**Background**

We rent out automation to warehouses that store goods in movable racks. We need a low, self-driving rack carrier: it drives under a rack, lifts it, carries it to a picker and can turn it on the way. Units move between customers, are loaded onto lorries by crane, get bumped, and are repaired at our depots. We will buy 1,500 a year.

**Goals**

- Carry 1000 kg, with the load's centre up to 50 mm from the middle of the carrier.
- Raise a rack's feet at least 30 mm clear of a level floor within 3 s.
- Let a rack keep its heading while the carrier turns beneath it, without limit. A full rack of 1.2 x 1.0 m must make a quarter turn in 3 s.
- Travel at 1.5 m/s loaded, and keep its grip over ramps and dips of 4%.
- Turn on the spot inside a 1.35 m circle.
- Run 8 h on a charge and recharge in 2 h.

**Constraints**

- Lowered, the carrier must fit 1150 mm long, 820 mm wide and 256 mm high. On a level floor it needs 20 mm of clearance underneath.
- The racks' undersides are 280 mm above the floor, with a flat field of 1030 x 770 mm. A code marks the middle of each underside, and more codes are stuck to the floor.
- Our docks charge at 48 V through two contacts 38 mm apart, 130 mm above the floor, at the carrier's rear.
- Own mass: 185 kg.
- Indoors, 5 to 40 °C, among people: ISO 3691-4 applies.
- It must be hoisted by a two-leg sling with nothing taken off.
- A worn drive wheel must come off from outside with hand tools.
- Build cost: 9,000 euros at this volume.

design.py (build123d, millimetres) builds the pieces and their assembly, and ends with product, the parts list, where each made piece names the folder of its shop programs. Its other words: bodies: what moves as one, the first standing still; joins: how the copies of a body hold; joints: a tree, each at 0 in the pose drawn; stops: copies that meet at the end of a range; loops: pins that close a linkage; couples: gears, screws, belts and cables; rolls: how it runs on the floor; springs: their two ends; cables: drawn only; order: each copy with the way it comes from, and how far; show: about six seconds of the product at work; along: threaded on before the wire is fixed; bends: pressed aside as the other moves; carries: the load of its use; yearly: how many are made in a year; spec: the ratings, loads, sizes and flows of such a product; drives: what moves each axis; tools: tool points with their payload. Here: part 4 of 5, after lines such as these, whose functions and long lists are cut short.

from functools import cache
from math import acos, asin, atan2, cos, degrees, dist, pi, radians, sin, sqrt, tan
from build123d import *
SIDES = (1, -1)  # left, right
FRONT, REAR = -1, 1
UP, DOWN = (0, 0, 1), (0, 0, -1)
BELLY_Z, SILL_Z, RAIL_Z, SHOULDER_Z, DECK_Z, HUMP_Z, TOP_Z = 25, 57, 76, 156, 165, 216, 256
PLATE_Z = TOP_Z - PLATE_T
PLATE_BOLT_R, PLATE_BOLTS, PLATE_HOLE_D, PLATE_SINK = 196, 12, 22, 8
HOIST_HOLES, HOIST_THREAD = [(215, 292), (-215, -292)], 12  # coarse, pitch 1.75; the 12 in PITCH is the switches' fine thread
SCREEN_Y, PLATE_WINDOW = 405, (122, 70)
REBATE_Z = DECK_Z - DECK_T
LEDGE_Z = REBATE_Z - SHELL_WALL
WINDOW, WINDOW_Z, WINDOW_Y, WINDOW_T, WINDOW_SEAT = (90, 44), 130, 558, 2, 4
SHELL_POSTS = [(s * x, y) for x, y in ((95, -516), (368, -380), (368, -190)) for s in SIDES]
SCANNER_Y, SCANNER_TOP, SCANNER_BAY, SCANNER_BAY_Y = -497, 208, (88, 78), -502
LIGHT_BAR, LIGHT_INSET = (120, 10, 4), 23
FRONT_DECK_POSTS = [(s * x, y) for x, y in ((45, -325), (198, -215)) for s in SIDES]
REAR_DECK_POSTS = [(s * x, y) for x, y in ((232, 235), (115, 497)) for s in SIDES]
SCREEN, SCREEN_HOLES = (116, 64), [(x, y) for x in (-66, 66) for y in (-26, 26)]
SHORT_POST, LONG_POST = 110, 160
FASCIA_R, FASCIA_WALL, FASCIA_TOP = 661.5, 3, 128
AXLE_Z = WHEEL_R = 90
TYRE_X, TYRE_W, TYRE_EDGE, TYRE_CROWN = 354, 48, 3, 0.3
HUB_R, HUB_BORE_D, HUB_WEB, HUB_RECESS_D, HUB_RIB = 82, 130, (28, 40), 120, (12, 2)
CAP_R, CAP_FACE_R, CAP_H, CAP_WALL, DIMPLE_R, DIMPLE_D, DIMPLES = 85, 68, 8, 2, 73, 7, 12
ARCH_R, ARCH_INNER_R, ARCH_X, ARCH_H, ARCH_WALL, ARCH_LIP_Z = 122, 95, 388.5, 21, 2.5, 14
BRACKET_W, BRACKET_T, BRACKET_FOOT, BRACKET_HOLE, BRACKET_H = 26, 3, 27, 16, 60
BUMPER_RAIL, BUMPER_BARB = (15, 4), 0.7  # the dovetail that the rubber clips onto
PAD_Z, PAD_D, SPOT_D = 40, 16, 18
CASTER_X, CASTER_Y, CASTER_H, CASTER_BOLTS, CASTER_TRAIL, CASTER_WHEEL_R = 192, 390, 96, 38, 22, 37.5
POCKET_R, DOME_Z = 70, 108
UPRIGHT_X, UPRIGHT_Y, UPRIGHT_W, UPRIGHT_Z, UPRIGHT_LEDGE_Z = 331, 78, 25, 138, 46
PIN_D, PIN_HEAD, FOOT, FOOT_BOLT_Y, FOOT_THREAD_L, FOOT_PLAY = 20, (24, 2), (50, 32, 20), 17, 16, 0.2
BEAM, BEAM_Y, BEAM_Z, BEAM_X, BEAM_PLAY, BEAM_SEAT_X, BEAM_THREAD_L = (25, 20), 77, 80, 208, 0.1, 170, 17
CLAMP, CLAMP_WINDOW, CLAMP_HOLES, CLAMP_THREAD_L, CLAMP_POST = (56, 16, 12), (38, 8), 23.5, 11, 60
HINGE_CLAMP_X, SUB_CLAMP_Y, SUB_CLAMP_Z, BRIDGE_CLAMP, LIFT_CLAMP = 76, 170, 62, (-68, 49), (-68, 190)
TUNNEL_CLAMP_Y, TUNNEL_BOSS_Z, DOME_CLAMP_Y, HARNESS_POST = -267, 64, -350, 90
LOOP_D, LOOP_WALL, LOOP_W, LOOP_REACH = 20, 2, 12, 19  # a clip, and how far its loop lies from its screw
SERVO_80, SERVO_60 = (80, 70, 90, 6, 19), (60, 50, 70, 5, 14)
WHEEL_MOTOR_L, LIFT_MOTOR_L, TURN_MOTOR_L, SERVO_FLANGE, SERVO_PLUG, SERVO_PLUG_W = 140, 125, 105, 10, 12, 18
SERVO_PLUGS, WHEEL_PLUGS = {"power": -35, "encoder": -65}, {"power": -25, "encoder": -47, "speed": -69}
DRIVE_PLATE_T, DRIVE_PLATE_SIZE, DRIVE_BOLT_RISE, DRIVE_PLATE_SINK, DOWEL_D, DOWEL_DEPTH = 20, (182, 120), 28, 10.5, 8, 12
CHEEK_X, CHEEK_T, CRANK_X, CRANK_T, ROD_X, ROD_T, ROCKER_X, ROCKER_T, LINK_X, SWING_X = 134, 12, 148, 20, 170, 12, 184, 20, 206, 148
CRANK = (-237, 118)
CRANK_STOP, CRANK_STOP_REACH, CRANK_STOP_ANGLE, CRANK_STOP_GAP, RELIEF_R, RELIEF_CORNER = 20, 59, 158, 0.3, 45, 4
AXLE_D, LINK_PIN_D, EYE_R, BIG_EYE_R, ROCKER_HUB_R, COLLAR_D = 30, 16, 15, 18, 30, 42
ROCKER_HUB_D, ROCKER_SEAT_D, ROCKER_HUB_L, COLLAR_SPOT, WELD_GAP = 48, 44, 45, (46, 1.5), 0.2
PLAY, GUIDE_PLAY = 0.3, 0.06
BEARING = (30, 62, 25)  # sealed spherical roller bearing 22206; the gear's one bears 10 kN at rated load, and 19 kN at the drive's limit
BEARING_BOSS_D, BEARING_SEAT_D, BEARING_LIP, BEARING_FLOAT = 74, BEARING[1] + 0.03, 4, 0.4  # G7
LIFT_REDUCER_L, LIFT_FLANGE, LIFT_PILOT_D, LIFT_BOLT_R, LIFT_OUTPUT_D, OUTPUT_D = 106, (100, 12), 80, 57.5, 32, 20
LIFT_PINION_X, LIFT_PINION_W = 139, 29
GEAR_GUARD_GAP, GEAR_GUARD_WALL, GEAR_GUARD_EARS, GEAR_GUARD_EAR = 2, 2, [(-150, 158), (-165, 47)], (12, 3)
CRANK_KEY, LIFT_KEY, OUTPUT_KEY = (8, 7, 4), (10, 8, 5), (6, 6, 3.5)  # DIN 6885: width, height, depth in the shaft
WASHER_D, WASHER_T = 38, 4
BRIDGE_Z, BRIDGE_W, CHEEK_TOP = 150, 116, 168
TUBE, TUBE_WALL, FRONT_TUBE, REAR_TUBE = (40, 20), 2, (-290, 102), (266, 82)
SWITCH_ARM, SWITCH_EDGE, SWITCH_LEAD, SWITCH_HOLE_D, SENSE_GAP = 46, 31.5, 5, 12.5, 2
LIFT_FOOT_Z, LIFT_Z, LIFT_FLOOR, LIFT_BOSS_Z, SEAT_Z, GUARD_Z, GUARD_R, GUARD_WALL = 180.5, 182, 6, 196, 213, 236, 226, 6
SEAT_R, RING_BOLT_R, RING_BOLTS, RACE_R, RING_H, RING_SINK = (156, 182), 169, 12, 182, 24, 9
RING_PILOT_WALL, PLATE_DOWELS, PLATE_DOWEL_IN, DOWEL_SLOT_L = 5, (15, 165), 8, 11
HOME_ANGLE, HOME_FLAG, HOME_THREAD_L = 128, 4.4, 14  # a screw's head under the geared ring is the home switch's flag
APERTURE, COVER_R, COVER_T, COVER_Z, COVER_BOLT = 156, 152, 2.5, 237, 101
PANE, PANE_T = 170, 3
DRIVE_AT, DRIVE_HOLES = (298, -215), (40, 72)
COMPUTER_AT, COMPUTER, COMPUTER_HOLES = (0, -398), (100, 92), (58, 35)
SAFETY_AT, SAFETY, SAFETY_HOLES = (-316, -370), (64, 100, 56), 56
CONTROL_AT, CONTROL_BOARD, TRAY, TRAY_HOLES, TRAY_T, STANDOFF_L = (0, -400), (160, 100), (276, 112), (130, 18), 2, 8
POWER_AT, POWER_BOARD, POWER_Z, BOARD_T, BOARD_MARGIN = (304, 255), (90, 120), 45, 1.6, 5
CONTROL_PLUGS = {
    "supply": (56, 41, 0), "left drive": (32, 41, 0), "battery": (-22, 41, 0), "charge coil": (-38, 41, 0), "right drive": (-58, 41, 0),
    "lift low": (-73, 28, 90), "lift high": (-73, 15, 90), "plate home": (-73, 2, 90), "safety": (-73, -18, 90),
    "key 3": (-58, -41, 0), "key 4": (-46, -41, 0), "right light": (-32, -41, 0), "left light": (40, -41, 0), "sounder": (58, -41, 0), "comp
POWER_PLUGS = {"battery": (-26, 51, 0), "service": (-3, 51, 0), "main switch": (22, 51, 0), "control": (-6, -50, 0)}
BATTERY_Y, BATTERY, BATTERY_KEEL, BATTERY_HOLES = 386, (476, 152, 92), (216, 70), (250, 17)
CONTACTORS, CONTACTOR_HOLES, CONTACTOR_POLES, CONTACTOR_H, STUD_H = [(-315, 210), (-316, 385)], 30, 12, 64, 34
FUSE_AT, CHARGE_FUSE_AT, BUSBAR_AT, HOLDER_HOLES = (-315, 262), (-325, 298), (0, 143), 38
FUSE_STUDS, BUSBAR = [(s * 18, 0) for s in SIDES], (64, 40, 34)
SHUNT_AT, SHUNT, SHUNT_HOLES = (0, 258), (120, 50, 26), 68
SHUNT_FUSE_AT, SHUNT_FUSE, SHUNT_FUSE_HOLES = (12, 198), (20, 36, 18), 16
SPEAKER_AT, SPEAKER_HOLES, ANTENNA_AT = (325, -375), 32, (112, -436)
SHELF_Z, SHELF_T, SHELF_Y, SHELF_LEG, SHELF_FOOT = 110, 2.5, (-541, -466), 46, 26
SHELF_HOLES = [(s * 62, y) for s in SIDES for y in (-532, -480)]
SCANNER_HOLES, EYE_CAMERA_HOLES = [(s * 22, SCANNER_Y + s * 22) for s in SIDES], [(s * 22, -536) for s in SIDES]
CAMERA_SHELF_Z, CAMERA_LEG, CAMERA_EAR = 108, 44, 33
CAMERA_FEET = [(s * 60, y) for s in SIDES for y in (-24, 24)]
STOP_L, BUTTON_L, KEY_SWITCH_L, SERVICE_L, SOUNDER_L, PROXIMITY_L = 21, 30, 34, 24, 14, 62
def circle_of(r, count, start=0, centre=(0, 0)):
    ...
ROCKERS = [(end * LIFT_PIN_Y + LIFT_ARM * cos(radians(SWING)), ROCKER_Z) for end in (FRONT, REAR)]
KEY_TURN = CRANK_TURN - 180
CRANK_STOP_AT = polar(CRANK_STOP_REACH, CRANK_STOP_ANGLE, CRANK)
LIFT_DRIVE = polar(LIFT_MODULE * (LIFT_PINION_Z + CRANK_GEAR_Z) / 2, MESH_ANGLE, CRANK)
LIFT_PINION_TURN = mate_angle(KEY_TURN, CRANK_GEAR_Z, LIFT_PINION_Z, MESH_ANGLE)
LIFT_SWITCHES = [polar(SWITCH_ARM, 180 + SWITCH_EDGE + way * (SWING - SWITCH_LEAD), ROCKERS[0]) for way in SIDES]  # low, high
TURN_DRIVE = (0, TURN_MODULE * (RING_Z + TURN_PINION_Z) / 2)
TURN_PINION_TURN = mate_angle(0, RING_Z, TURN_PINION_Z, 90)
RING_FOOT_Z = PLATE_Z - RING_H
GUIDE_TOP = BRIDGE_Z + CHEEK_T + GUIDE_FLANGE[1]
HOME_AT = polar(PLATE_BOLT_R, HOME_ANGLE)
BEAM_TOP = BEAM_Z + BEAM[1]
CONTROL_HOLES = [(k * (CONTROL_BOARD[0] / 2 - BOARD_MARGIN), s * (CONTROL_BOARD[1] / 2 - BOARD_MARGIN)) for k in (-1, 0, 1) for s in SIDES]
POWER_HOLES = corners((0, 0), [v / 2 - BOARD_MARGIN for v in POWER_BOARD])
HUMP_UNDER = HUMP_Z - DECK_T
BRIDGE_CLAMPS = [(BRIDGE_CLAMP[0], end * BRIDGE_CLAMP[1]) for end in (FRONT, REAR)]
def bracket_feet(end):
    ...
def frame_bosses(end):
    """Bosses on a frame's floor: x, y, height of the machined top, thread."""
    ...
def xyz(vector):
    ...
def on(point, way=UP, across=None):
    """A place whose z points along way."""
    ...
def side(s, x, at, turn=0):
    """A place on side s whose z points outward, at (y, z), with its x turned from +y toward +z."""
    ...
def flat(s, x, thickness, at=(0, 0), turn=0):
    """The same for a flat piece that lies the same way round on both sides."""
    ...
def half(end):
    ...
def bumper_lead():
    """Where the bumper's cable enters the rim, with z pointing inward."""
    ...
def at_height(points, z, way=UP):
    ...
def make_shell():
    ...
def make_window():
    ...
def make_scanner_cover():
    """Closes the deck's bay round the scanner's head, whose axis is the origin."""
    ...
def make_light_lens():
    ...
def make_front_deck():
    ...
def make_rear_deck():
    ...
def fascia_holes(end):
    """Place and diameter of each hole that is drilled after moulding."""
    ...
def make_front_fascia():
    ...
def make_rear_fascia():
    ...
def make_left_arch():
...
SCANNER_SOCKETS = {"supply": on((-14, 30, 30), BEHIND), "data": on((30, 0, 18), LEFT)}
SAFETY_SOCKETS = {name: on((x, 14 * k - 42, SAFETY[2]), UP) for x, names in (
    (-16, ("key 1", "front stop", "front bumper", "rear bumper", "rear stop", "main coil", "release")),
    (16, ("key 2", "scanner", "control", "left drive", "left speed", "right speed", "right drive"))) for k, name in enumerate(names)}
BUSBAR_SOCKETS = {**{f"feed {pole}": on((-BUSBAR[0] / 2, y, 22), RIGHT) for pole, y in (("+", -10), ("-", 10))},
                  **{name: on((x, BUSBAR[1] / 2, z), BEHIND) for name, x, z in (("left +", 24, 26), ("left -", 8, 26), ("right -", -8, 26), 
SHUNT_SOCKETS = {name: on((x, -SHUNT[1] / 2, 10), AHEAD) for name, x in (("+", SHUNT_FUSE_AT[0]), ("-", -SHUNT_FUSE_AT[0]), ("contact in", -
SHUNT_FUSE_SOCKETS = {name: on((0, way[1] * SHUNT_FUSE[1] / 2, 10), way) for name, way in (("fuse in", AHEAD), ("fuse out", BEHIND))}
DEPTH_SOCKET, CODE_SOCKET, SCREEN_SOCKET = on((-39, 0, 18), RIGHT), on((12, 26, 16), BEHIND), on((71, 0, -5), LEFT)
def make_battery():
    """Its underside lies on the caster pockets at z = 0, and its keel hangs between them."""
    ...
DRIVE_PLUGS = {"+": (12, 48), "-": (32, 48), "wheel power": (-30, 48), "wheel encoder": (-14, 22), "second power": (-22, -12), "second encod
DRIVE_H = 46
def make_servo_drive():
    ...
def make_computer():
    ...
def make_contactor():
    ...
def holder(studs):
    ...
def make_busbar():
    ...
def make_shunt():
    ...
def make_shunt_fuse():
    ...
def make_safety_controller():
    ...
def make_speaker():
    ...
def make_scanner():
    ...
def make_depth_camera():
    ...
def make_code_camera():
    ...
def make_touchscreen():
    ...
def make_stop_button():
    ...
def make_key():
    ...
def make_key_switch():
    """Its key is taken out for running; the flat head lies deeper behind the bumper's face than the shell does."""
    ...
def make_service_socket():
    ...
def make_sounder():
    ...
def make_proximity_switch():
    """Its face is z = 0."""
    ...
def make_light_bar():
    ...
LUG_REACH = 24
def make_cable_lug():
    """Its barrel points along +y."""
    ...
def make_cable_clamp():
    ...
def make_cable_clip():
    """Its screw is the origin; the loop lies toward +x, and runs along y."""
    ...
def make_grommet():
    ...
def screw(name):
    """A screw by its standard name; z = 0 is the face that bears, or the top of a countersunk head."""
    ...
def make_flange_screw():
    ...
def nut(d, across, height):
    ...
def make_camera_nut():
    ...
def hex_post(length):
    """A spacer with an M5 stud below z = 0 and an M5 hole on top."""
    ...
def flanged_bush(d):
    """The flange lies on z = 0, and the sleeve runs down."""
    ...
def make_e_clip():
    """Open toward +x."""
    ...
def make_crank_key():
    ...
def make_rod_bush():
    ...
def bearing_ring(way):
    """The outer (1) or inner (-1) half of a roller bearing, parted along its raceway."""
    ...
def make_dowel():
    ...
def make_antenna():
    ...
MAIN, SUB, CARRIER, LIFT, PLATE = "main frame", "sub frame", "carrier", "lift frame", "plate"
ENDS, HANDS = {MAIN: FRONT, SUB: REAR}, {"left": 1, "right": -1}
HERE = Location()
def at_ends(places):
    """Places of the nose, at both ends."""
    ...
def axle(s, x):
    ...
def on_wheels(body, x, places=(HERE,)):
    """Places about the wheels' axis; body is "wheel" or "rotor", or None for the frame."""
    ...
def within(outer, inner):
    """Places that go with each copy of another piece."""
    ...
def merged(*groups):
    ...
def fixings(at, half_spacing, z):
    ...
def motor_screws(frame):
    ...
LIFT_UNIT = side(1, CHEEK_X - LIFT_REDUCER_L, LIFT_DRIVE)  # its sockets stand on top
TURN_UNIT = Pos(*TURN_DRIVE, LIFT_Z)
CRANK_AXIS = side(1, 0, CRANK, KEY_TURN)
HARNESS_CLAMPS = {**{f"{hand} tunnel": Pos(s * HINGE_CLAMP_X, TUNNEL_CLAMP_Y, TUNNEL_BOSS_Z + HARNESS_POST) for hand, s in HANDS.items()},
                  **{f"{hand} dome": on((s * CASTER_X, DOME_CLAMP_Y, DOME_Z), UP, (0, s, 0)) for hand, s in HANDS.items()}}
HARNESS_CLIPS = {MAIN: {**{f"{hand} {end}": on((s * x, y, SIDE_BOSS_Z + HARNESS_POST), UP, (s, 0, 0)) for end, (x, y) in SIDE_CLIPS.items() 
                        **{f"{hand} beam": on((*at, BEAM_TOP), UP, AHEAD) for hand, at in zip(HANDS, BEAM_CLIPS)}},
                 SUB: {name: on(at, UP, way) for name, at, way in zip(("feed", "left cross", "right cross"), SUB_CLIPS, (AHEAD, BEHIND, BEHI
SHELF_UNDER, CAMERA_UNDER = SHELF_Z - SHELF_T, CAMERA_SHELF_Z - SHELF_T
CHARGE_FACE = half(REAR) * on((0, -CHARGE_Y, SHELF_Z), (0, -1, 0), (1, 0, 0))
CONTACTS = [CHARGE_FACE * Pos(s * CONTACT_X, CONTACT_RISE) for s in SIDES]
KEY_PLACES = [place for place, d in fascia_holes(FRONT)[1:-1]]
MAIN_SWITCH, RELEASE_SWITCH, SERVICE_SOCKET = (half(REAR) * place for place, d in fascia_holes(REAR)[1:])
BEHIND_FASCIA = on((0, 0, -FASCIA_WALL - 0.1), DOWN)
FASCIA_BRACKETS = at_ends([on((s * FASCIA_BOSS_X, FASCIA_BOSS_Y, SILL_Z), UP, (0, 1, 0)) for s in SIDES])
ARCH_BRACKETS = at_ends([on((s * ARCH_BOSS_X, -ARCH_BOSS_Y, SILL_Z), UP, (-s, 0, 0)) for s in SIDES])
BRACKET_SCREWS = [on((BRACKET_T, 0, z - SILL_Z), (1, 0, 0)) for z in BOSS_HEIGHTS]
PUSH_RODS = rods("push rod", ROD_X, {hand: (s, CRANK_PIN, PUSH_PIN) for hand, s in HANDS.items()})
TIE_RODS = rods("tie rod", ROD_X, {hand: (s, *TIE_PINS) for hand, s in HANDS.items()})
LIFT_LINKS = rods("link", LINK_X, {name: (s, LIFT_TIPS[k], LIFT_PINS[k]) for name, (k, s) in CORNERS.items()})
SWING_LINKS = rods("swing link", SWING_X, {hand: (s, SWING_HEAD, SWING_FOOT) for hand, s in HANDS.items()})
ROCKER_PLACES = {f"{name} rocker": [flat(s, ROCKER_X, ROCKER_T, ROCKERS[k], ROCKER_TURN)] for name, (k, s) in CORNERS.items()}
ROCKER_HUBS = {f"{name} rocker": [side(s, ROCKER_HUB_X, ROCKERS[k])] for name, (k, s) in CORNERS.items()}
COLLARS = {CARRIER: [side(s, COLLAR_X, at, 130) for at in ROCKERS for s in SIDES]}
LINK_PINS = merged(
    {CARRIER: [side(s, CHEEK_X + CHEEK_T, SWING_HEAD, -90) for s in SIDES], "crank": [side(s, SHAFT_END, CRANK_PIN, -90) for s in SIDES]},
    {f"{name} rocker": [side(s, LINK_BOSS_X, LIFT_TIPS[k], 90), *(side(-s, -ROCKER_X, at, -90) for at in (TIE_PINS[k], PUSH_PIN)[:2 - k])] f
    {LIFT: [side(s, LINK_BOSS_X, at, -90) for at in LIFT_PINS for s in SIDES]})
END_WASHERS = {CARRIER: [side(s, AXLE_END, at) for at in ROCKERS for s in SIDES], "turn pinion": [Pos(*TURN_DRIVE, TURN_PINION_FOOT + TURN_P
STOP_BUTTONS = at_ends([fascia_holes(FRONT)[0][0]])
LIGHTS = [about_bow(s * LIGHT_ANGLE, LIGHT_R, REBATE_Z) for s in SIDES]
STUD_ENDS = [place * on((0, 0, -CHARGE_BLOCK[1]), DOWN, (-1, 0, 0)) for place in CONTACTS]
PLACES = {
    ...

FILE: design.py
    "Dowel": {**on_wheels(None, UPRIGHT_X - DOWEL_DEPTH, [Pos(s * UPRIGHT_Y, 0) for s in SIDES]), PLATE: at_height(plate_dowels(), PLATE_Z + PLATE_DOWEL_IN - 2 * DOWEL_DEPTH)},
    "Hub reducer": on_wheels(None, WHEEL_MOTOR_X),
    "Hub reducer input": on_wheels("rotor", WHEEL_MOTOR_X),
    "Hub reducer flange": on_wheels("wheel", WHEEL_MOTOR_X),
    "Hub reducer screw": on_wheels(None, UPRIGHT_X + DRIVE_PLATE_T, at_height(HUB_BOLTS, 0)),
    "Wheel motor": on_wheels(None, WHEEL_MOTOR_X),
    "Wheel rotor": on_wheels("rotor", WHEEL_MOTOR_X),
    "Motor screw": {**on_wheels(None, WHEEL_MOTOR_X, motor_screws(SERVO_80)), CARRIER: [LIFT_UNIT * place for place in motor_screws(SERVO_80)]},
    "Wheel hub": on_wheels("wheel", TYRE_X),
    "Tyre": on_wheels("wheel", TYRE_X),
    "Wheel screw": on_wheels("wheel", TYRE_X + HUB_WEB[1], at_height(WHEEL_BOLT_POINTS, 0)),
    "Hub cap": on_wheels("wheel", TYRE_X + TYRE_W),
    "Hub cap screw": on_wheels("wheel", TYRE_X + TYRE_W + CAP_WALL, at_height(circle_of(DIMPLE_R, 4), 0)),
    # Carrier and lift
    "Motor cheek": {CARRIER: [flat(1, CHEEK_X, CHEEK_T)]},
    "Switch cheek": {CARRIER: [flat(-1, CHEEK_X, CHEEK_T)]},
    "Bridge": {CARRIER: [Pos(0, 0, BRIDGE_Z)]},
    "Cross tube": {CARRIER: [Pos(0, *FRONT_TUBE) * Rot(90, 0, 0), Pos(0, *REAR_TUBE)]},
    "Crank stop": {CARRIER: [side(1, CHEEK_X, CRANK_STOP_AT, CRANK_STOP_ANGLE)]},
    "Bearing boss": {CARRIER: [side(1, BOSS_X, CRANK), side(-1, BOSS_X - BEARING_FLOAT, CRANK)]},
    "Bearing outer ring": {CARRIER: [side(s, SHAFT_SHOULDER, CRANK) for s in SIDES]},
    "Bearing inner ring": {"crank": [side(s, SHAFT_SHOULDER, CRANK) for s in SIDES]},
    "Crank shaft": {"crank": [CRANK_AXIS]},
    "Crank key": {"crank": [CRANK_AXIS * on((BEARING[0] / 2 - CRANK_KEY[2], 0, s * (CRANK_X + CRANK_T / 2)), (1, 0, 0), (0, 1, 0)) for s in SIDES]},
    "Crank gear": {"crank": [side(1, CRANK_X, CRANK, KEY_TURN)]},
    "Crank": {"crank": [side(-1, CRANK_X, CRANK, KEY_TURN)]},
    "Lift reducer": {CARRIER: [LIFT_UNIT]},
    "Lift reducer input": {"lift rotor": [LIFT_UNIT]},
    "Lift reducer output": {"lift pinion": [side(1, CHEEK_X - LIFT_REDUCER_L, LIFT_DRIVE, LIFT_PINION_TURN)]},
    "Lift reducer screw": {CARRIER: [side(1, CHEEK_X + CHEEK_T, at) for at in LIFT_BOLTS]},
    "Lift motor": {CARRIER: [LIFT_UNIT]},
    "Lift rotor": {"lift rotor": [LIFT_UNIT]},
    "Lift pinion": {"lift pinion": [side(1, LIFT_PINION_X, LIFT_DRIVE, LIFT_PINION_TURN)]},
    "Gear guard": {CARRIER: [side(1, CHEEK_X + CHEEK_T, (0, 0))]},
    "Guard screw": {CARRIER: [side(1, CHEEK_X + CHEEK_T + GEAR_GUARD_EAR[1], at) for at in GEAR_GUARD_EARS]},
    "Rocker axle": {CARRIER: [side(1, 0, at) for at in ROCKERS]},
    "Axle collar": COLLARS,
    "Collar screw": within(COLLARS, [on((COLLAR_D / 2, 0, COLLAR_L / 2), (1, 0, 0))]),
    "Rocker": ROCKER_PLACES,
    "Rocker hub": ROCKER_HUBS,
    "Rocker bush": within(ROCKER_HUBS, [on((0, 0, 0), DOWN), Pos(0, 0, ROCKER_HUB_L)]),
    "Push rod": PUSH_RODS,
    "Tie rod": TIE_RODS,
    "Lift link": LIFT_LINKS,
    "Swing link": SWING_LINKS,
    "Rod bush": merged(SWING_LINKS, *(within(places, [HERE, Pos(LINKS[name][0], 0)]) for name, places in (("Push rod", PUSH_RODS), ("Tie rod", TIE_RODS), ("Lift link", LIFT_LINKS)))),
    "Link pin": LINK_PINS,
    "Pin clip": within(LINK_PINS, [Pos(0, 0, CLIP_Z)]),
    "End washer": END_WASHERS,
    "End screw": within(END_WASHERS, [Pos(0, 0, WASHER_T)]),
    "Guide bush": {CARRIER: at_height(GUIDES, BRIDGE_Z + CHEEK_T)},
    "Guide bush screw": {CARRIER: at_height([(x + u, y + v) for x, y in GUIDES for u, v in GUIDE_BOLTS], GUIDE_TOP)},
    "Guide post": {LIFT: at_height(GUIDES, LIFT_Z)},
    "Proximity switch": {CARRIER: [side(-1, ROCKER_X - SENSE_GAP, at) for at in LIFT_SWITCHES], LIFT: [Pos(*HOME_AT, RING_FOOT_Z - HOME_FLAG - SENSE_GAP)]},
    "Switch nut": {CARRIER: [side(s, x, at) for s, x in ((-1, CHEEK_X + CHEEK_T), (1, -CHEEK_X)) for at in LIFT_SWITCHES], LIFT: [Pos(*HOME_AT, LIFT_BOSS_Z), on((*HOME_AT, LIFT_Z), DOWN)]},
    # Lift frame and plate
    "Lift frame": {LIFT: [HERE]},
    "Inner ring": {LIFT: [HERE]},
    "Geared ring": {PLATE: [HERE]},
    "Ring screw": {LIFT: at_height(RING_BOLT_POINTS, SEAT_Z + RING_H - RING_SINK)},
    "Turn reducer": {LIFT: [TURN_UNIT]},
    "Turn reducer input": {"turn rotor": [TURN_UNIT * TURN_MOTOR]},
    "Turn reducer output": {"turn pinion": [TURN_UNIT * Rot(0, 0, TURN_PINION_TURN)]},
    "Turn reducer screw": {LIFT: at_height(TURN_BOLTS, LIFT_BOSS_Z)},
    "Turn motor": {LIFT: [TURN_UNIT * TURN_MOTOR]},
    "Turn rotor": {"turn rotor": [TURN_UNIT * TURN_MOTOR]},
    "Turn motor screw": {LIFT: [TURN_UNIT * TURN_MOTOR * place for place in motor_screws(SERVO_60)]},
    "Turn pinion": {"turn pinion": [Pos(*TURN_DRIVE, TURN_PINION_FOOT) * Rot(0, 0, TURN_PINION_TURN)]},
    "Camera cover": {LIFT: [Pos(0, 0, COVER_Z)]},
    "Camera pane": {LIFT: [Pos(0, 0, COVER_Z - PANE_T)]},
    "Camera cover screw": {LIFT: at_height(COVER_BOLTS, COVER_Z + COVER_T)},
    "Top plate": {PLATE: [Pos(0, 0, PLATE_Z)]},
    "Hoist bush": {PLATE: at_height(HOIST_HOLES, PLATE_Z)},
    "Plate screw": {PLATE: at_height(circle_of(PLATE_BOLT_R, PLATE_BOLTS), TOP_Z - PLATE_SINK)},
    "Home screw": {PLATE: at_height([HOME_AT], RING_FOOT_Z, DOWN)},
    # Supply, control and sensors
    "Battery": {SUB: [Pos(0, BATTERY_Y, DOME_Z)]},
    "Battery screw": {SUB: fixings((0, BATTERY_Y), BATTERY_HOLES, DOME_Z + EAR_T)},
    "Contactor": {SUB: at_height(CONTACTORS, PAD_Z)},
    "Main fuse": {SUB: [Pos(*FUSE_AT, PAD_Z)]},
    "Charge fuse": {SUB: [Pos(*CHARGE_FUSE_AT, PAD_Z)]},
    "Busbar": {SUB: [Pos(*BUSBAR_AT, PAD_Z)]},
    "Shunt regulator": {SUB: [Pos(*SHUNT_AT, PAD_Z)]},
    "Shunt fuse": {SUB: [Pos(*SHUNT_FUSE_AT, PAD_Z)]},
    "Safety controller": {MAIN: [Pos(*SAFETY_AT, PAD_Z)]},
    "Servo drive": {MAIN: [Pos(s * DRIVE_AT[0], DRIVE_AT[1], PAD_Z) for s in SIDES]},
    "Computer": {MAIN: [Pos(*COMPUTER_AT, PAD_Z)]},
    "Speaker": {MAIN: [Pos(*SPEAKER_AT, PAD_Z)]},
    "Unit screw": {body: [Pos(x, y, top + EAR_T) for x, y, top, thread in frame_bosses(end) if thread == 4] for body, end in ENDS.items()},
    "Board tray": {MAIN: [Pos(*CONTROL_AT, DOME_Z)]},
    "Tray screw": {MAIN: fixings((0, -CASTER_Y), TRAY_HOLES, DOME_Z + TRAY_T)},
    "Standoff": {MAIN: [Pos(*CONTROL_AT, DOME_Z) * Pos(*p) for p in CONTROL_HOLES]},
    "Antenna": {MAIN: [Pos(s * ANTENNA_AT[0], ANTENNA_AT[1], DOME_Z + TRAY_T) for s in SIDES]},
    "Control board": {MAIN: [Pos(*CONTROL_AT, DOME_Z + STANDOFF_L)]},
    "Power board": {SUB: [Pos(*POWER_AT, POWER_Z)]},
    "Board screw": {MAIN: [Pos(*CONTROL_AT, DOME_Z + STANDOFF_L + BOARD_T) * Pos(*p) for p in CONTROL_HOLES], SUB: [Pos(*POWER_AT, POWER_Z + BOARD_T) * Pos(*p) for p in POWER_HOLES]},
    "Nose bracket": at_ends([Pos(0, 0, PAD_Z)]),
    "Camera bracket": {MAIN: [Pos(0, 0, PAD_Z)]},
    "Bracket screw": merged(at_ends(at_height(SHELF_HOLES, PAD_Z + SHELF_T)), {MAIN: at_height(CAMERA_FEET, PAD_Z + SHELF_T)}),
    "Scanner": {MAIN: [Pos(0, SCANNER_Y, SHELF_Z)]},
    "Depth camera": {MAIN: [Pos(0, EYE_CAMERA_HOLES[0][1], SHELF_Z)]},
    "Shelf screw": merged(at_ends(at_height(EYE_CAMERA_HOLES, SHELF_UNDER, DOWN)), {MAIN: at_height(SCANNER_HOLES, SHELF_UNDER, DOWN)}),
    "Code camera": {MAIN: [Pos(0, 0, CAMERA_SHELF_Z), on((0, 0, CAMERA_UNDER), DOWN, (1, 0, 0))]},
    "Camera screw": {MAIN: [Pos(0, s * CAMERA_EAR, CAMERA_SHELF_Z + EAR_T) for s in SIDES]},
    "Camera nut": {MAIN: [on((0, s * CAMERA_EAR, CAMERA_UNDER - EAR_T), DOWN, (1, 0, 0)) for s in SIDES]},
    "Charge block": {SUB: [CHARGE_FACE]},
    "Charge contact": {SUB: CONTACTS},
    "Contact nut": {SUB: [place * Pos(0, 0, z) for z in (0, CONTACT_NUT[1] + LUG_EYE_T) for place in STUD_ENDS]},
    "Cable lug": {SUB: [place * Pos(0, 0, CONTACT_NUT[1]) for place in STUD_ENDS]},
    "Touchscreen": {SUB: [Pos(0, SCREEN_Y, HUMP_UNDER)]},
    "Screen screw": {SUB: [Pos(x, SCREEN_Y + y, HUMP_Z) for x, y in SCREEN_HOLES]},
    "Stop button": STOP_BUTTONS,
    "Stop button nut": within(STOP_BUTTONS, [on((0, 0, -FASCIA_WALL), DOWN)]),
    "Key": {MAIN: KEY_PLACES},
    "Main switch": {SUB: [MAIN_SWITCH]},
    "Release switch": {SUB: [RELEASE_SWITCH]},
    "Service socket": {SUB: [SERVICE_SOCKET]},
    "Panel nut": within({MAIN: KEY_PLACES, SUB: [MAIN_SWITCH, RELEASE_SWITCH, SERVICE_SOCKET]}, [BEHIND_FASCIA]),
    "Sounder": {MAIN: [fascia_holes(FRONT)[-1][0] * Pos(0, 0, -FASCIA_WALL - 0.1)]},
    # Covers
    "Front fascia": {MAIN: [HERE]},
    "Rear fascia": {SUB: [half(REAR)]},
    "Left arch": at_ends([axle(1, ARCH_X)]),
    "Right arch": at_ends([axle(-1, ARCH_X)]),
    "Cover bracket": merged(FASCIA_BRACKETS, ARCH_BRACKETS),
    "Cover screw": within(merged(FASCIA_BRACKETS, ARCH_BRACKETS), BRACKET_SCREWS),
    "Foot screw": {body: at_height(bracket_feet(end), SILL_Z + BRACKET_T) for body, end in ENDS.items()},
    "Short post": merged(at_ends(at_height(SHELL_POSTS, LEDGE_Z - SHORT_POST)), {MAIN: at_height(FRONT_DECK_POSTS[:2], HUMP_UNDER - SHORT_POST)}),
    "Long post": {MAIN: at_height(FRONT_DECK_POSTS[2:], HUMP_UNDER - LONG_POST), SUB: at_height(REAR_DECK_POSTS, HUMP_UNDER - LONG_POST)},
    "Shell": at_ends([HERE]),
    "Shell screw": at_ends(at_height(SHELL_POSTS, REBATE_Z)),
    "Window": {MAIN: [on((0, -WINDOW_Y, WINDOW_Z), (0, -1, 0), (1, 0, 0))]},
    "Light lens": {MAIN: LIGHTS},
    "Light bar": {MAIN: [place * Pos(0, LIGHT_INSET) for place in LIGHTS]},
    "Scanner cover": {MAIN: [Pos(0, SCANNER_Y, REBATE_Z)]},
    "Front deck": {MAIN: [HERE]},
    "Rear deck": {SUB: [HERE]},
    "Front guard lip": {MAIN: [HERE]},
    "Rear guard lip": {SUB: [HERE]},
    "Deck screw": {MAIN: at_height(FRONT_DECK_POSTS, HUMP_Z), SUB: at_height(REAR_DECK_POSTS, HUMP_Z)},
}

# Screws in metal go in with medium threadlocker
SCREWS = {
    "Caster screw": "ISO10642 M8x20", "Bumper screw": "ISO10642 M5x12", "Clamp screw": "ISO4762 M5x20", "Limiter arm screw": "ISO4762 M10x40",
    "Limiter screw": "ISO4762 M10x120", "Drive plate screw": "ISO4762 M10x25", "Hub reducer screw": "ISO4762 M6x30", "Motor screw": "ISO4762 M6x20",
    "Wheel screw": "ISO4762 M6x20", "Hub cap screw": "ISO7380 M3x8", "Lift reducer screw": "ISO10642 M8x25", "Collar screw": "ISO4026 M6x6",
    "End screw": "ISO7380 M8x16", "Guide bush screw": "ISO4762 M6x20", "Ring screw": "ISO4762 M8x30",
    "Turn reducer screw": "ISO4762 M5x25", "Turn motor screw": "ISO4762 M5x20", "Camera cover screw": "ISO10642 M3x8", "Plate screw": "ISO7380 M10x25",
    "Battery screw": "ISO4762 M6x16", "Unit screw": "ISO4762 M4x12", "Tray screw": "ISO7380 M4x10", "Board screw": "ISO7380 M3x8",
    "Bracket screw": "ISO4762 M5x10", "Shelf screw": "ISO7380 M4x12", "Camera screw": "ISO4762 M4x16", "Beam screw": "ISO4762 M8x35",
    "Screen screw": "ISO7380 M3x10", "Cover screw": "TAPPING 3.5x13", "Foot screw": "ISO4762 M5x10", "Shell screw": "ISO10642 M5x12", "Deck screw": "ISO7380 M5x12",
    "Guard screw": "ISO4762 M4x10", "Home screw": "ISO7380 M8x12", "Clip screw": "ISO4762 M5x10",
}


def placed(name, piece=None):
    """All copies of a piece, or of a screw from the list."""
    return [place * (piece or screw(SCREWS[name])) for places in PLACES[name].values() for place in places]


# ---- Wiring

def studs(at, points, *names):
    return {name: on((at[0] + x, at[1] + y, PAD_Z + STUD_H), UP) for name, (x, y) in zip(names, points)}


def plug(name, socket, copy=0):
    return [place for places in PLACES[name].values() for place in places][copy] * socket * Pos(0, 0, SOCKET_L)

# Where the cables leave the units, with z along the cable
PORTS = {
    **{f"{name.split()[0].lower()} {port}": plug(name, socket) for name, row in (
        ("Battery", BATTERY_SOCKETS), ("Computer", COMPUTER_SOCKETS), ("Scanner", SCANNER_SOCKETS), ("Safety controller", SAFETY_SOCKETS), ("Busbar", BUSBAR_SOCKETS),
        ("Shunt regulator", SHUNT_SOCKETS), ("Shunt fuse", SHUNT_FUSE_SOCKETS)) for port, socket in row.items()},
    **studs(FUSE_AT, FUSE_STUDS, "fuse in", "fuse out"), **studs(CHARGE_FUSE_AT, FUSE_STUDS, "charge fuse out", "charge fuse in"),
    **{f"{name} contactor {pole}": Pos(*at, PAD_Z) * place for name, at, way in zip(("main", "charge"), CONTACTORS, (-1, 1))
       for pole, place in (("in", on((0, way * CONTACTOR_POLES, CONTACTOR_H), UP)), ("out", on((0, -way * CONTACTOR_POLES, CONTACTOR_H), UP)), ("coil", on((0, 28, 42), UP)))},
    **{f"contact {pole}": place * on((0, LUG_REACH, LUG_EYE_T / 2), BEHIND) for pole, place in zip("+-", PLACES["Cable lug"][SUB])},
    **{f"{hand} light": place * on((-s * 50, 0, -LIGHT_BAR[2]), DOWN) for (hand, s), place in zip(HANDS.items(), PLACES["Light bar"][MAIN])},
    **{f"{hand} drive {name}": on((s * DRIVE_AT[0] + x, DRIVE_AT[1] + y, PAD_Z + DRIVE_H), UP) for hand, s in HANDS.items() for name, (x, y) in DRIVE_PLUGS.items()},
    **{f"{hand} wheel {name}": on((s * (WHEEL_MOTOR_X + z), -SERVO_PLUG_W / 2, AXLE_Z + (SERVO_80[0] + SERVO_PLUG) / 2), AHEAD) for hand, s in HANDS.items() for name, z in WHEEL_PLUGS.items()},
    **{f"lift {name}": LIFT_UNIT * on((-SERVO_PLUG_W / 2, (SERVO_80[0] + SERVO_PLUG) / 2, z), RIGHT) for name, z in SERVO_PLUGS.items()},
    **{f"turn {name}": TURN_UNIT * TURN_MOTOR * on((0, SERVO_60[0] / 2 + SERVO_PLUG, z), BEHIND) for name, z in SERVO_PLUGS.items()},
    **{f"control {name}": Pos(*CONTROL_AT) * on((x, y, DOME_Z + STANDOFF_L + BOARD_T), UP) for name, (x, y, turn) in CONTROL_PLUGS.items()},
    **{f"power {name}": Pos(*POWER_AT) * on((x, y, POWER_Z + BOARD_T), UP) for name, (x, y, turn) in POWER_PLUGS.items()},
    **{name: place * on((0, 0, -length), DOWN) for names, piece, length in (
        (("key 1", "key 2", "key 3", "key 4"), "Key", BUTTON_L), (("main switch",), "Main switch", KEY_SWITCH_L), (("brake release",), "Release switch", KEY_SWITCH_L),
        (("service socket",), "Service socket", SERVICE_L), (("sounder",), "Sounder", SOUNDER_L), (("lift low", "lift high", "plate home"), "Proximity switch", PROXIMITY_L))
       for name, place in zip(names, (place for places in PLACES[piece].values() for place in places))},
    **{f"{name} {unit_name}": half(end) * place for name, end in (("front", FRONT), ("rear", REAR))
       for unit_name, place in (("bumper", bumper_lead() * Pos(0, 0, -BUMPER_RAIL[1] - PLAY)), ("stop", fascia_holes(FRONT)[0][0] * on((0, 8, 4 - STOP_L), BEHIND)))},
    **{f"{hand} antenna": on((s * ANTENNA_AT[0], ANTENNA_AT[1] - 14, DOME_Z + 8), AHEAD) for hand, s in HANDS.items()},
    "depth camera": plug("Depth camera", DEPTH_SOCKET), "upper camera": plug("Code camera", CODE_SOCKET), "lower camera": plug("Code camera", CODE_SOCKET, 1),
    "touchscreen": plug("Touchscreen", SCREEN_SOCKET), "speaker": on((SPEAKER_AT[0] - 26, SPEAKER_AT[1], PAD_Z + 12), RIGHT),
}
RED, DARK, SERVO, FEEDBACK, GREY, DATA, SAFE = (f"{colour} rubber" for colour in ("red", "black", "orange", "green", "grey", "blue", "yellow"))
BEND, FREE = 3.2, "free"  # radius, in diameters


def stretch(d, points):
    """Straight runs and bends through corners, each with its body."""
    ways = [(b - a).normalized() for (_, a), (_, b) in zip(points, points[1:])]
    through = [(*points[0], ways[0])]
    for (body, corner), before, after in zip(points[1:], ways, ways[1:]):
        reach = BEND * d * tan(radians(before.get_angle(after)) / 2)
        through += [(body, corner - before * reach, before), (body, corner + after * reach, after)][:1 + (reach > 0.1)]
    return [*through, (*points[-1], ways[-1])]


def cable(d, finish, *route):
    """A route names a body, and then the ports and corners that are tied to it; at FREE the cable hangs in a smooth curve."""
    stretches = [[]]
    for item in route:
        if item in (MAIN, SUB, CARRIER, LIFT):
            body = item
        elif item == FREE:
            stretches.append([])
        else:
            stretches[-1].append((body, PORTS[item].position if item in PORTS else Vector(item)))
    return {"d": d, "finish": finish, "through": [[body, xyz(point), xyz(way)] for points in stretches for body, point, way in stretch(d, points)]}


def clamped(x, y, z):
    """Rearward through a clamp's window."""
    return [(x, y + end * CLAMP[1] / 2, z) for end in (FRONT, REAR)]


def over_hinge(x):
    """From the clamp on the axle beam to that on the sub frame, in an S that is 5 longer than the fold asks."""
    high, low, y = BEAM_TOP + CLAMP[2] / 2, SUB_CLAMP_Z + CLAMP[2] / 2, (BEAM_Y + SUB_CLAMP_Y) / 2
    return [*clamped(x, BEAM_Y, high), FREE, SUB, (x, y - 2, high - 12), (x, y + 2, low + 12), FREE, *clamped(x, SUB_CLAMP_Y, low)]


def up_to_lift(tunnel_x, x, lift_x):
    """From the tunnel's clamp in a bow that lets the carrier rock, through both clamps under the bridge, and to that on the lift frame, which passes their height at half stroke."""
    bow = [(x + BOW_OUT, LIFT_DRIVE[0] - 16 + e * 2, TUNNEL_Z) for e in (FRONT, REAR)]
    bridge = [point for _, y in BRIDGE_CLAMPS for point in clamped(x, y, BRIDGE_Z - CLAMP[2] / 2)]
    return [*clamped(tunnel_x, TUNNEL_CLAMP_Y, TUNNEL_Z), FREE, CARRIER, *bow, FREE, *bridge, FREE, LIFT, *clamped(lift_x, LIFT_CLAMP[1], LOOP_Z)]


def held(name, across, up, *along):
    """Corners before and after a clamp or clip, on a lane that lies so far off its middle."""
    return [tuple((HOLDERS[name] * Pos(across, y, up)).position) for y in along]


HOLDERS = {**{name: place * Pos(0, 0, CLAMP[2] / 2) for name, place in HARNESS_CLAMPS.items()},
           **{name: place * Pos(LOOP_REACH, 0, LOOP_D / 2 + LOOP_WALL) for places in HARNESS_CLIPS.values() for name, place in places.items()}}
LOOP_Z, TUNNEL_Z, BOW_OUT = LIFT_FOOT_Z - CLAMP_POST - CLAMP[2] / 2, TUNNEL_BOSS_Z + HARNESS_POST + CLAMP[2] / 2, 16
CABLES = [
    # Supply
    cable(9, RED, SUB, "battery +", (-297, 324, 176), (-297, 262, 88), "fuse in"),
    cable(9, RED, SUB, "fuse out", (-333, 262, 138), (-315, 198, 138), "main contactor in"),
    cable(9, RED, SUB, "main contactor out", (-315, 222, 122), (-273, 144, 175), (-226, 91, 110), *held("feed", -1, 5, -17, 14), (-122, 95, 96), (-54, 133, 62), "busbar feed +"),
    cable(9, DARK, SUB, "battery -", (-290, 324, 156), (-247, 139, 166), (-225, 93, 92), *held("feed", -1, -5, -14, 21), (-116, 112, 86), (-85, 130, 60), (-45, 153, 62),
          "busbar feed -"),
    cable(6, RED, MAIN, "left drive +", (310, -167, 96), *held("left rear", -3.5, -5, -18, 11), (237, 12, 148), *held("left beam", -3.5, -5, 30, -13), (91, 41, 106),
          *over_hinge(91), (91, 235, 68), (24, 177, 66), "busbar left +"),
    cable(6, DARK, MAIN, "left drive -", (330, -167, 97), *held("left rear", 3.5, -5, -19, 18), (238, 7, 158), *held("left beam", 3.5, -5, 22, -10), (84, 33, 106), *over_hinge(84),
          (84, 186, 68), (71, 207, 79), (8, 181, 66), "busbar left -"),
    cable(6, RED, MAIN, "right drive +", (-286, -167, 94), *held("right rear", 3.5, -5, 17, -11), (-240, 11, 149), *held("right beam", -3.5, -5, -30, 12), (-91.5, 41, 106),
          *over_hinge(-91.5), (-91.5, 238, 68), (-24, 177, 66), "busbar right +"),
    cable(6, DARK, MAIN, "right drive -", (-266, -167, 94), *held("right rear", -3.5, -5, 17, -11), (-229, 17, 149), *held("right beam", 3.5, -5, -24, 10), (-85, 33, 106),
          *over_hinge(-85), (-85, 184, 68), (-81, 213, 54), (-8, 181, 66), "busbar right -"),
    cable(5, RED, SUB, "busbar shunt +", "shunt fuse in"),
    cable(5, RED, SUB, "shunt fuse out", "shunt +"),
    cable(5, DARK, SUB, "busbar shunt -", "shunt -"),
    cable(6, RED, SUB, "contact +", (-19, 516, 182), (-251, 497, 138), (-316, 397, 138), "charge contactor in"),
    cable(6, RED, SUB, "charge contactor out", (-316, 373, 138), (-343, 298, 103), "charge fuse in"),
    cable(6, RED, SUB, "charge fuse out", (-307, 298, 124), (-268, 340, 176), "battery charge +"),
    cable(6, DARK, SUB, "contact -", (19, 516, 188), (-35, 470, 156), (-241, 470, 156), (-283, 340, 156), "battery charge -"),
    cable(5, DARK, SUB, "battery auxiliary", (-284, 356, 176), *held("right cross", 0, -1, 19, -15), (-165, 305, 160), (169, 304, 161), *held("left cross", 3, 3, 16, -15),
          (278, 306, 55), "power battery"),
    cable(4, DARK, SUB, "service socket", (183, 494, 84), (263, 443, 83), (301, 306, 59), "power service"),
    cable(4, GREY, SUB, "main switch", (216, 472, 99), (256, 448, 90), (326, 306, 59), "power main switch"),
    cable(6, DARK, MAIN, "control supply", (56, -359, 131), *held("left tunnel", 14, 0, -43, 134), (74, 10, 106), *over_hinge(74), (74, 183, 68), (82, 219, 59), (131, 319, 71),
          *held("left cross", -1, -5, 32, -20), (298, 205, 64), "power control"),
    # Motors
    cable(8, SERVO, MAIN, "left drive wheel power", (268, -167, 106), (276, -69, 136), "left wheel power"),
    cable(6, FEEDBACK, MAIN, "left drive wheel encoder", (284, -193, 104), (275, -121, 113), (254, -21, 136), "left wheel encoder"),
    cable(8, SERVO, MAIN, "right drive wheel power", (-328, -167, 108), (-276, -57, 136), "right wheel power"),
    cable(6, FEEDBACK, MAIN, "right drive wheel encoder", (-312, -193, 103), (-254, -23, 136), "right wheel encoder"),
    cable(8, SERVO, MAIN, "left drive second power", (276, -227, 99), *held("left front", 2, 5, 20, -27), *held("left dome", -11, 0, -17, 31), *held("left tunnel", -8, 0, -30, 21),
          (21, -198, 160), CARRIER, (-7, -165, 140), "lift power"),
    cable(6, FEEDBACK, MAIN, "left drive second encoder", (276, -259, 91), *held("left front", -6, 2, 25, -22), *held("left dome", -3, 0, -15, 24), (64, -298, 146),
          *held("left tunnel", -15.5, 0, -18, 16), (44, -230, 165), CARRIER, (-37, -164, 140), "lift encoder"),
    cable(7, SERVO, MAIN, "right drive second power", (-320, -227, 101), *held("right front", 4, -4.5, -16, 9), (-287, -343, 139), *held("right dome", 12, 0, -14, 21),
          (-70, -297, 160), *up_to_lift(-70, -58, -66), (-66, 221, LOOP_Z), (-58, 221, 160), (-66, 190, 160), (-66, 154, 144), "turn power"),
    cable(6, FEEDBACK, MAIN, "right drive second encoder", (-320, -259, 97), (-285, -281, 130), *held("right front", -3.5, -5.5, -17, 21), *held("right dome", 4, 0, -14, 21),
          (-82, -296, 157), (-77.5, -280, 160), *up_to_lift(-77.5, -68, -75), (-75, 218, LOOP_Z), (-75, 218, 154), (-75, 196, 154), (-75, 124, 144), "turn encoder"),
    # Safety controller
    cable(4, SAFE, MAIN, "safety scanner", (-300, -398, 113), (-14, -440, 140), "scanner supply"),
    cable(4, SAFE, MAIN, "safety front stop", (-332, -398, 113), (-58, -445, 132), (219.7, -479.6, 113), "front stop"),
    cable(3, SAFE, MAIN, "safety front bumper", (-332, -384, 111), (-60, -551, 113), (0, -526, 44), "front bumper"),
    cable(3, SAFE, MAIN, "safety key 1", (-332, -412, 113), (-261, -459, 99), "key 1"),
    cable(3, SAFE, MAIN, "safety key 2", (-300, -412, 122), (-262, -461, 70), "key 2"),
    cable(4, SAFE, MAIN, "safety left drive", (-300, -370, 114), *held("right dome", -11, 0, -45, 146), *held("left dome", 11, 0, 126, -38), *held("left front", 0, -7, -17, 14),
          (298, -259, 92), "left drive safety"),
    cable(4, SAFE, MAIN, "safety right drive", (-300, -328, 119), (-298, -259, 97), "right drive safety"),
    cable(4, SAFE, MAIN, "safety left speed", (-300, -356, 114), *held("right dome", -16, 0, -43, 36), *held("left dome", 16, 0, 56, -12), *held("left front", -5, -5, -19, 10),
          (268, -280, 140), *held("left rear", -7, 1, -9, 10), (232, -13, 136), "left wheel speed"),
    cable(4, SAFE, MAIN, "safety right speed", (-300, -342, 105), *held("right front", -1, 0.5, 41, -9), *held("right rear", -7, 1, 9, -10), (-232, -16, 136), "right wheel speed"),
    cable(4, SAFE, MAIN, "safety control", (-300, -384, 113), (-73, -418, 133), "control safety"),
    cable(4, SAFE, MAIN, "safety rear stop", (-332, -356, 108), *held("right front", 7, 2, 15, -68), *held("right rear", 7, 2, 110, -122), *held("right beam", -7, 1, -29, 9),
          (-81, 48, 114), (-79.5, 65, 106), *over_hinge(-79.5), (-79.5, 195, 68), (-84, 219, 59), (-132, 319, 72), (-189, 306, 86), *held("right cross", 7, -1, -9, 20),
          (-288, 417, 113), (-219.7, 479.6, 114), "rear stop"),
    cable(3, SAFE, MAIN, "safety rear bumper", (-332, -370, 107), *held("right front", 4, 6, 16, -88), *held("right rear", 4, 6, 84, -23), (-240, 25, 145),
          *held("right beam", -2.5, 1, -25, 10), (-86, 46, 111), (-75.5, 59, 106), *over_hinge(-75.5), (-75.5, 181, 68), (-79, 247, 57), (-135, 319, 78),
          *held("right cross", 5, 6, -49, 15), (-258, 363, 121), (-241, 463, 123), (-49, 545, 72), (0, 525, 44), "rear bumper"),
    cable(3, SAFE, MAIN, "safety release", (-332, -328, 137), *held("right front", -4, 6, 27, -72), *held("right rear", -4, 6, 16, -10), (-217, 23, 145),
          *held("right beam", 2, 1, -25, 9), (-85, 45, 115), (-72, 57, 106), *over_hinge(-72), (-72, 181, 68), (-75, 250, 57), (-136, 313, 68), *held("right cross", 3, -7, -26, 41),
          (-274, 455, 99), "brake release"),
    cable(3, SAFE, MAIN, "safety main coil", (-332, -342, 144), *held("right front", 0, 7, 19, -80), *held("right rear", 0, 7, 84, -10), (-225, 4, 153),
          *held("right beam", 6.5, 1, -23, 9), (-86, 43, 111), (-68.5, 54, 106), *over_hinge(-68.5), (-68.5, 196, 68), (-38, 223, 50), "shunt contact in"),
    cable(3, SAFE, SUB, "shunt contact out", (-52, 196, 50), (-107, 119, 69), *held("feed", 7, 0, 54, -11), (-227, 98, 135), (-274, 160, 168), (-315, 238, 100),
          "main contactor coil"),
    # Control board
    cable(5, GREY, MAIN, "control left drive", (32, -359, 134), (118, -356, 144), *held("left dome", 4, 0, 13, -24), *held("left front", 5, -4, -21, 17), (320, -259, 94),
          "left drive bus"),
    cable(5, GREY, MAIN, "control right drive", (-58, -359, 140), (-154, -344, 113), *held("right dome", -4, 0, 11, -46), *held("right front", -7, 1, 31, -16), (-276, -259, 93),
          "right drive bus"),
    cable(4, GREY, MAIN, "control battery", (-22, -359, 126), *held("right tunnel", 16, 0, -58, 13), (-20, -110, 153), (-60, 65, 106), *over_hinge(-60), (-60, 187, 68),
          (-87, 222, 120), (-138, 287, 169), (-170, 303, 161), *held("right cross", -3, 6, -14, 17), (-270, 356, 156), "battery bus"),
    cable(3, GREY, MAIN, "control charge coil", (-38, -359, 124), *held("right tunnel", 12, 0, -56, 11), (-67, -223, 173), (-64.5, 31, 106), *over_hinge(-64.5), (-64.5, 183, 68),
          (-73, 202, 53), (-133, 319, 62), *held("right cross", -5, -5, -9, 15), (-316, 413, 110), "charge contactor coil"),
    cable(3, GREY, MAIN, "control lift low", (-73, -372, 124), (-90, -338, 157), *held("right tunnel", -12, 0, -16, 48), (-103, -175, 124), CARRIER, (-110, -106.3, 53.5),
          "lift low"),
    cable(3, GREY, MAIN, "control lift high", (-73, -385, 125), (-92, -338, 150), *held("right tunnel", -16, 0, -27, 47), (-102, -181, 135), CARRIER, (-110, -120.4, 76.5),
          "lift high"),
    cable(4, GREY, MAIN, "control plate home", (-73, -398, 128), (-86, -305, 163), (-83.5, -278, 160), *up_to_lift(-83.5, -77, -83),
          (-83, 212, LOOP_Z), (HOME_AT[0], 212, LOOP_Z), (*HOME_AT, LOOP_Z), "plate home"),
    cable(3, GREY, MAIN, "control key 3", (-58, -441, 150), (-217, -477, 99), "key 3"),
    cable(3, GREY, MAIN, "control key 4", (-46, -441, 148), (-154, -471, 116), (-215, -471, 70), "key 4"),
    cable(3, GREY, MAIN, "control left light", (40, -441, 145), (180, -495, 143), "left light"),
    cable(3, GREY, MAIN, "control right light", (-32, -441, 145), (-180, -495, 143), "right light"),
    cable(3, GREY, MAIN, "control sounder", (58, -441, 145), (105, -461, 145), (277, -461, 99), "sounder"),
    # Computer
    cable(4, DATA, MAIN, "computer left 1", (103, -420, 60), (103, -479, 124), (73, -418, 155), "control computer"),
    cable(4, DATA, MAIN, "computer front 3", (24, -503, 60), (47, -560, 108), (68, -497, 128), "scanner data"),
    cable(4, DATA, MAIN, "computer front 1", (-24, -462, 60), (-54, -462, 83), (-58, -536, 128), "depth camera"),
    cable(4, DATA, MAIN, "computer left 3", (66, -376, 60), (72, -348, 86), *held("left tunnel", 3.5, 0, -15, 126), (60, -53, 140), (12, 121, 124), "upper camera"),
    cable(4, DATA, MAIN, "computer right 3", (-95, -376, 60), (67, -294, 142), *held("left tunnel", -1, 0, -17, 129), (12, -37, 89.5), "lower camera"),
    cable(4, DATA, MAIN, "computer left 2", (66, -398, 60), (81, -320, 119), *held("left tunnel", 8, 0, -15, 128), (64, 66, 106), *over_hinge(64), (64, 186, 68), (88, 281, 203),
          (89, 405, 207.5), "touchscreen"),
    cable(3, DARK, MAIN, "computer right 2", (-72, -398, 60), (-13, -318, 121), *held("left dome", -17, 0, 31, -76), (291, -375, 52), "speaker"),
    cable(3, DARK, MAIN, "computer front 2", (0, -493, 60), (43, -493, 99), (43, -458, 99), (112, -465, 116), "left antenna"),
    cable(3, DARK, MAIN, "computer right 1", (-99, -420, 60), (-99, -464, 106), (-112, -464, 116), "right antenna"),
]

if __name__ == "__main__":
    assembly = Compound(children=[
        *placed("Main frame", make_main_frame()),  # Main frame
        *placed("Sub frame", make_sub_frame()),  # Sub frame
        *placed("Caster plate", make_caster_plate()),  # Caster plate
        *placed("Caster fork", make_caster_fork()),  # Caster fork
        *placed("Caster wheels", make_caster_wheels()),  # Caster wheels
        *placed("Caster screw"),  # Caster screw
        *placed("Bumper rail", make_bumper_rail()),  # Bumper rail
        *placed("Bumper", make_bumper()),  # Bumper
        *placed("Bumper screw"),  # Bumper screw
        *placed("Grommet", make_grommet()),  # Grommet
        *placed("Flanged bush", flanged_bush(PIN_D)),  # Flanged bush
        *placed("Hinge pin", make_hinge_pin()),  # Hinge pin
        *placed("Pivot pin", make_pivot_pin()),  # Pivot pin
        *placed("Pin foot", make_pin_foot()),  # Pin foot
        *placed("Pin foot screw", make_flange_screw()),  # Pin foot screw
        *placed("Axle beam", make_axle_beam()),  # Axle beam
        *placed("Beam screw"),  # Beam screw
        *placed("Cable clamp", make_cable_clamp()),  # Cable clamp
        *placed("Clamp screw"),  # Clamp screw
        *placed("Clamp post", hex_post(CLAMP_POST)),  # Clamp post
        *placed("Harness post", hex_post(HARNESS_POST)),  # Harness post
        *placed("Cable clip", make_cable_clip()),  # Cable clip
        *placed("Clip screw"),  # Clip screw
        *placed("Limiter arm", make_limiter_arm()),  # Limiter arm
        *placed("Limiter arm screw"),  # Limiter arm screw
        *placed("Limiter post", make_limiter_post()),  # Limiter post
        *placed("Limiter pad", make_limiter_pad()),  # Limiter pad
        *placed("Limiter spring", make_limiter_spring()),  # Limiter spring
        *placed("Limiter cap", make_limiter_cap()),  # Limiter cap
        *placed("Limiter screw"),  # Limiter screw
        *placed("Drive plate", make_drive_plate()),  # Drive plate
        *placed("Drive plate screw"),  # Drive plate screw
        *placed("Dowel", make_dowel()),  # Dowel
        *placed("Hub reducer", make_hub_reducer()),  # Hub reducer
        *placed("Hub reducer input", reducer_input(SERVO_80)),  # Hub reducer input
        *placed("Hub reducer flange", make_hub_flange()),  # Hub reducer flange
        *placed("Hub reducer screw"),  # Hub reducer screw
        *placed("Wheel motor", servo_case(SERVO_80, WHEEL_MOTOR_L, WHEEL_PLUGS)),  # Wheel motor
        *placed("Wheel rotor", servo_rotor(SERVO_80, WHEEL_MOTOR_L)),  # Wheel rotor
        *placed("Motor screw"),  # Motor screw
        *placed("Wheel hub", make_wheel_hub()),  # Wheel hub
        *placed("Tyre", make_tyre()),  # Tyre
        *placed("Wheel screw"),  # Wheel screw
        *placed("Hub cap", make_hub_cap()),  # Hub cap
        *placed("Hub cap screw"),  # Hub cap screw
        *placed("Motor cheek", make_motor_cheek()),  # Motor cheek
        *placed("Switch cheek", make_switch_cheek()),  # Switch cheek
        *placed("Bridge", make_bridge()),  # Bridge
        *placed("Cross tube", make_cross_tube()),  # Cross tube
        *placed("Crank stop", make_crank_stop()),  # Crank stop
        *placed("Bearing boss", make_bearing_boss()),  # Bearing boss
        *placed("Bearing outer ring", bearing_ring(1)),  # Bearing outer ring
        *placed("Bearing inner ring", bearing_ring(-1)),  # Bearing inner ring
        *placed("Crank shaft", make_crank_shaft()),  # Crank shaft
        *placed("Crank key", make_crank_key()),  # Crank key
        *placed("Crank gear", make_crank_gear()),  # Crank gear
        *placed("Crank", make_crank()),  # Crank
        *placed("Lift reducer", make_lift_reducer()),  # Lift reducer
        *placed("Lift reducer input", reducer_input(SERVO_80)),  # Lift reducer input
        *placed("Lift reducer output", make_lift_output()),  # Lift reducer output
        *placed("Lift reducer screw"),  # Lift reducer screw
        *placed("Lift motor", servo_case(SERVO_80, LIFT_MOTOR_L)),  # Lift motor
        *placed("Lift rotor", servo_rotor(SERVO_80, LIFT_MOTOR_L)),  # Lift rotor
        *placed("Lift pinion", make_lift_pinion()),  # Lift pinion
        *placed("Gear guard", make_gear_guard()),  # Gear guard
        *placed("Guard screw"),  # Guard screw
        *placed("Rocker axle", make_rocker_axle()),  # Rocker axle
        *placed("Axle collar", make_axle_collar()),  # Axle collar
        *placed("Collar screw"),  # Collar screw
        *placed("Rocker", make_rocker()),  # Rocker
        *placed("Rocker hub", make_rocker_hub()),  # Rocker hub
        *placed("Rocker bush", flanged_bush(AXLE_D)),  # Rocker bush
        *placed("Push rod", make_push_rod()),  # Push rod
        *placed("Tie rod", make_tie_rod()),  # Tie rod
        *placed("Lift link", make_lift_link()),  # Lift link
        *placed("Swing link", make_swing_link()),  # Swing link
        *placed("Rod bush", make_rod_bush()),  # Rod bush
        *placed("Link pin", make_link_pin()),  # Link pin
        *placed("Pin clip", make_e_clip()),  # Pin clip
        *placed("End washer", make_end_washer()),  # End washer
        *placed("End screw"),  # End screw
        *placed("Guide bush", make_guide_bush()),  # Guide bush
        *placed("Guide bush screw"),  # Guide bush screw
        *placed("Guide post", make_guide_post()),  # Guide post
        *placed("Proximity switch", make_proximity_switch()),  # Proximity switch
        *placed("Switch nut", nut(12, 18, 6)),  # Switch nut
        *placed("Lift frame", make_lift_frame()),  # Lift frame
        *placed("Inner ring", make_inner_ring()),  # Inner ring
        *placed("Geared ring", make_geared_ring()),  # Geared ring
        *placed("Ring screw"),  # Ring screw
        *placed("Turn reducer", make_turn_reducer()),  # Turn reducer
        *placed("Turn reducer input", reducer_input(SERVO_60)),  # Turn reducer input
        *placed("Turn reducer output", make_turn_output()),  # Turn reducer output
        *placed("Turn reducer screw"),  # Turn reducer screw
        *placed("Turn motor", servo_case(SERVO_60, TURN_MOTOR_L)),  # Turn motor
        *placed("Turn rotor", servo_rotor(SERVO_60, TURN_MOTOR_L)),  # Turn rotor
        *placed("Turn motor screw"),  # Turn motor screw
        *placed("Turn pinion", make_turn_pinion()),  # Turn pinion
        *placed("Camera cover", make_camera_cover()),  # Camera cover
        *placed("Camera pane", make_camera_pane()),  # Camera pane
        *placed("Camera cover screw"),  # Camera cover screw
        *placed("Top plate", make_top_plate()),  # Top plate
        *placed("Hoist bush", make_hoist_bush()),  # Hoist bush
        *placed("Plate screw"),  # Plate screw
        *placed("Home screw"),  # Home screw
        *placed("Battery", make_battery()),  # Battery
        *placed("Battery screw"),  # Battery screw
        *placed("Contactor", make_contactor()),  # Contactor
        *placed("Main fuse", holder(FUSE_STUDS)),  # Main fuse
        *placed("Charge fuse", holder(FUSE_STUDS)),  # Charge fuse
        *placed("Busbar", make_busbar()),  # Busbar
        *placed("Shunt regulator", make_shunt()),  # Shunt regulator
        *placed("Shunt fuse", make_shunt_fuse()),  # Shunt fuse
        *placed("Safety controller", make_safety_controller()),  # Safety controller
        *placed("Servo drive", make_servo_drive()),  # Servo drive
        *placed("Computer", make_computer()),  # Computer
        *placed("Speaker", make_speaker()),  # Speaker
        *placed("Unit screw"),  # Unit screw
        *placed("Board tray", make_board_tray()),  # Board tray
        *placed("Tray screw"),  # Tray screw
        *placed("Standoff", ring(3, 4.2, STANDOFF_L)),  # Standoff
        *placed("Antenna", make_antenna()),  # Antenna
        *placed("Control board", make_control_board()),  # Control board
        *placed("Power board", make_power_board()),  # Power board
        *placed("Board screw"),  # Board screw
        *placed("Nose bracket", make_nose_bracket()),  # Nose bracket
        *placed("Camera bracket", make_camera_bracket()),  # Camera bracket
        *placed("Bracket screw"),  # Bracket screw
        *placed("Scanner", make_scanner()),  # Scanner
        *placed("Depth camera", make_depth_camera()),  # Depth camera
        *placed("Shelf screw"),  # Shelf screw
        *placed("Code camera", make_code_camera()),  # Code camera
        *placed("Camera screw"),  # Camera screw
        *placed("Camera nut", make_camera_nut()),  # Camera nut
        *placed("Charge block", make_charge_block()),  # Charge block
        *placed("Charge contact", make_charge_contact()),  # Charge contact
        *placed("Contact nut", nut(8, *CONTACT_NUT)),  # Contact nut
        *placed("Cable lug", make_cable_lug()),  # Cable lug
        *placed("Touchscreen", make_touchscreen()),  # Touchscreen
        *placed("Screen screw"),  # Screen screw
        *placed("Stop button", make_stop_button()),  # Stop button
        *placed("Stop button nut", nut(16, 20, 4)),  # Stop button nut
        *placed("Key", make_key()),  # Key
        *placed("Main switch", make_key_switch()),  # Main switch
        *placed("Release switch", make_key_switch()),  # Release switch
        *placed("Service socket", make_service_socket()),  # Service socket
        *placed("Panel nut", nut(19, 22, 3)),  # Panel nut
        *placed("Sounder", make_sounder()),  # Sounder
        *placed("Front fascia", make_front_fascia()),  # Front fascia
        *placed("Rear fascia", make_rear_fascia()),  # Rear fascia
        *placed("Left arch", make_left_arch()),  # Left arch
        *placed("Right arch", make_right_arch()),  # Right arch
        *placed("Cover bracket", make_cover_bracket()),  # Cover bracket
        *placed("Cover screw"),  # Cover screw
        *placed("Foot screw"),  # Foot screw
        *placed("Short post", hex_post(SHORT_POST)),  # Short post
        *placed("Long post", hex_post(LONG_POST)),  # Long post
        *placed("Shell", make_shell()),  # Shell
        *placed("Shell screw"),  # Shell screw
        *placed("Window", make_window()),  # Window
        *placed("Light lens", make_light_lens()),  # Light lens
        *placed("Light bar", make_light_bar()),  # Light bar
        *placed("Scanner cover", make_scanner_cover()),  # Scanner cover
        *placed("Front deck", make_front_deck()),  # Front deck
        *placed("Rear deck", make_rear_deck()),  # Rear deck
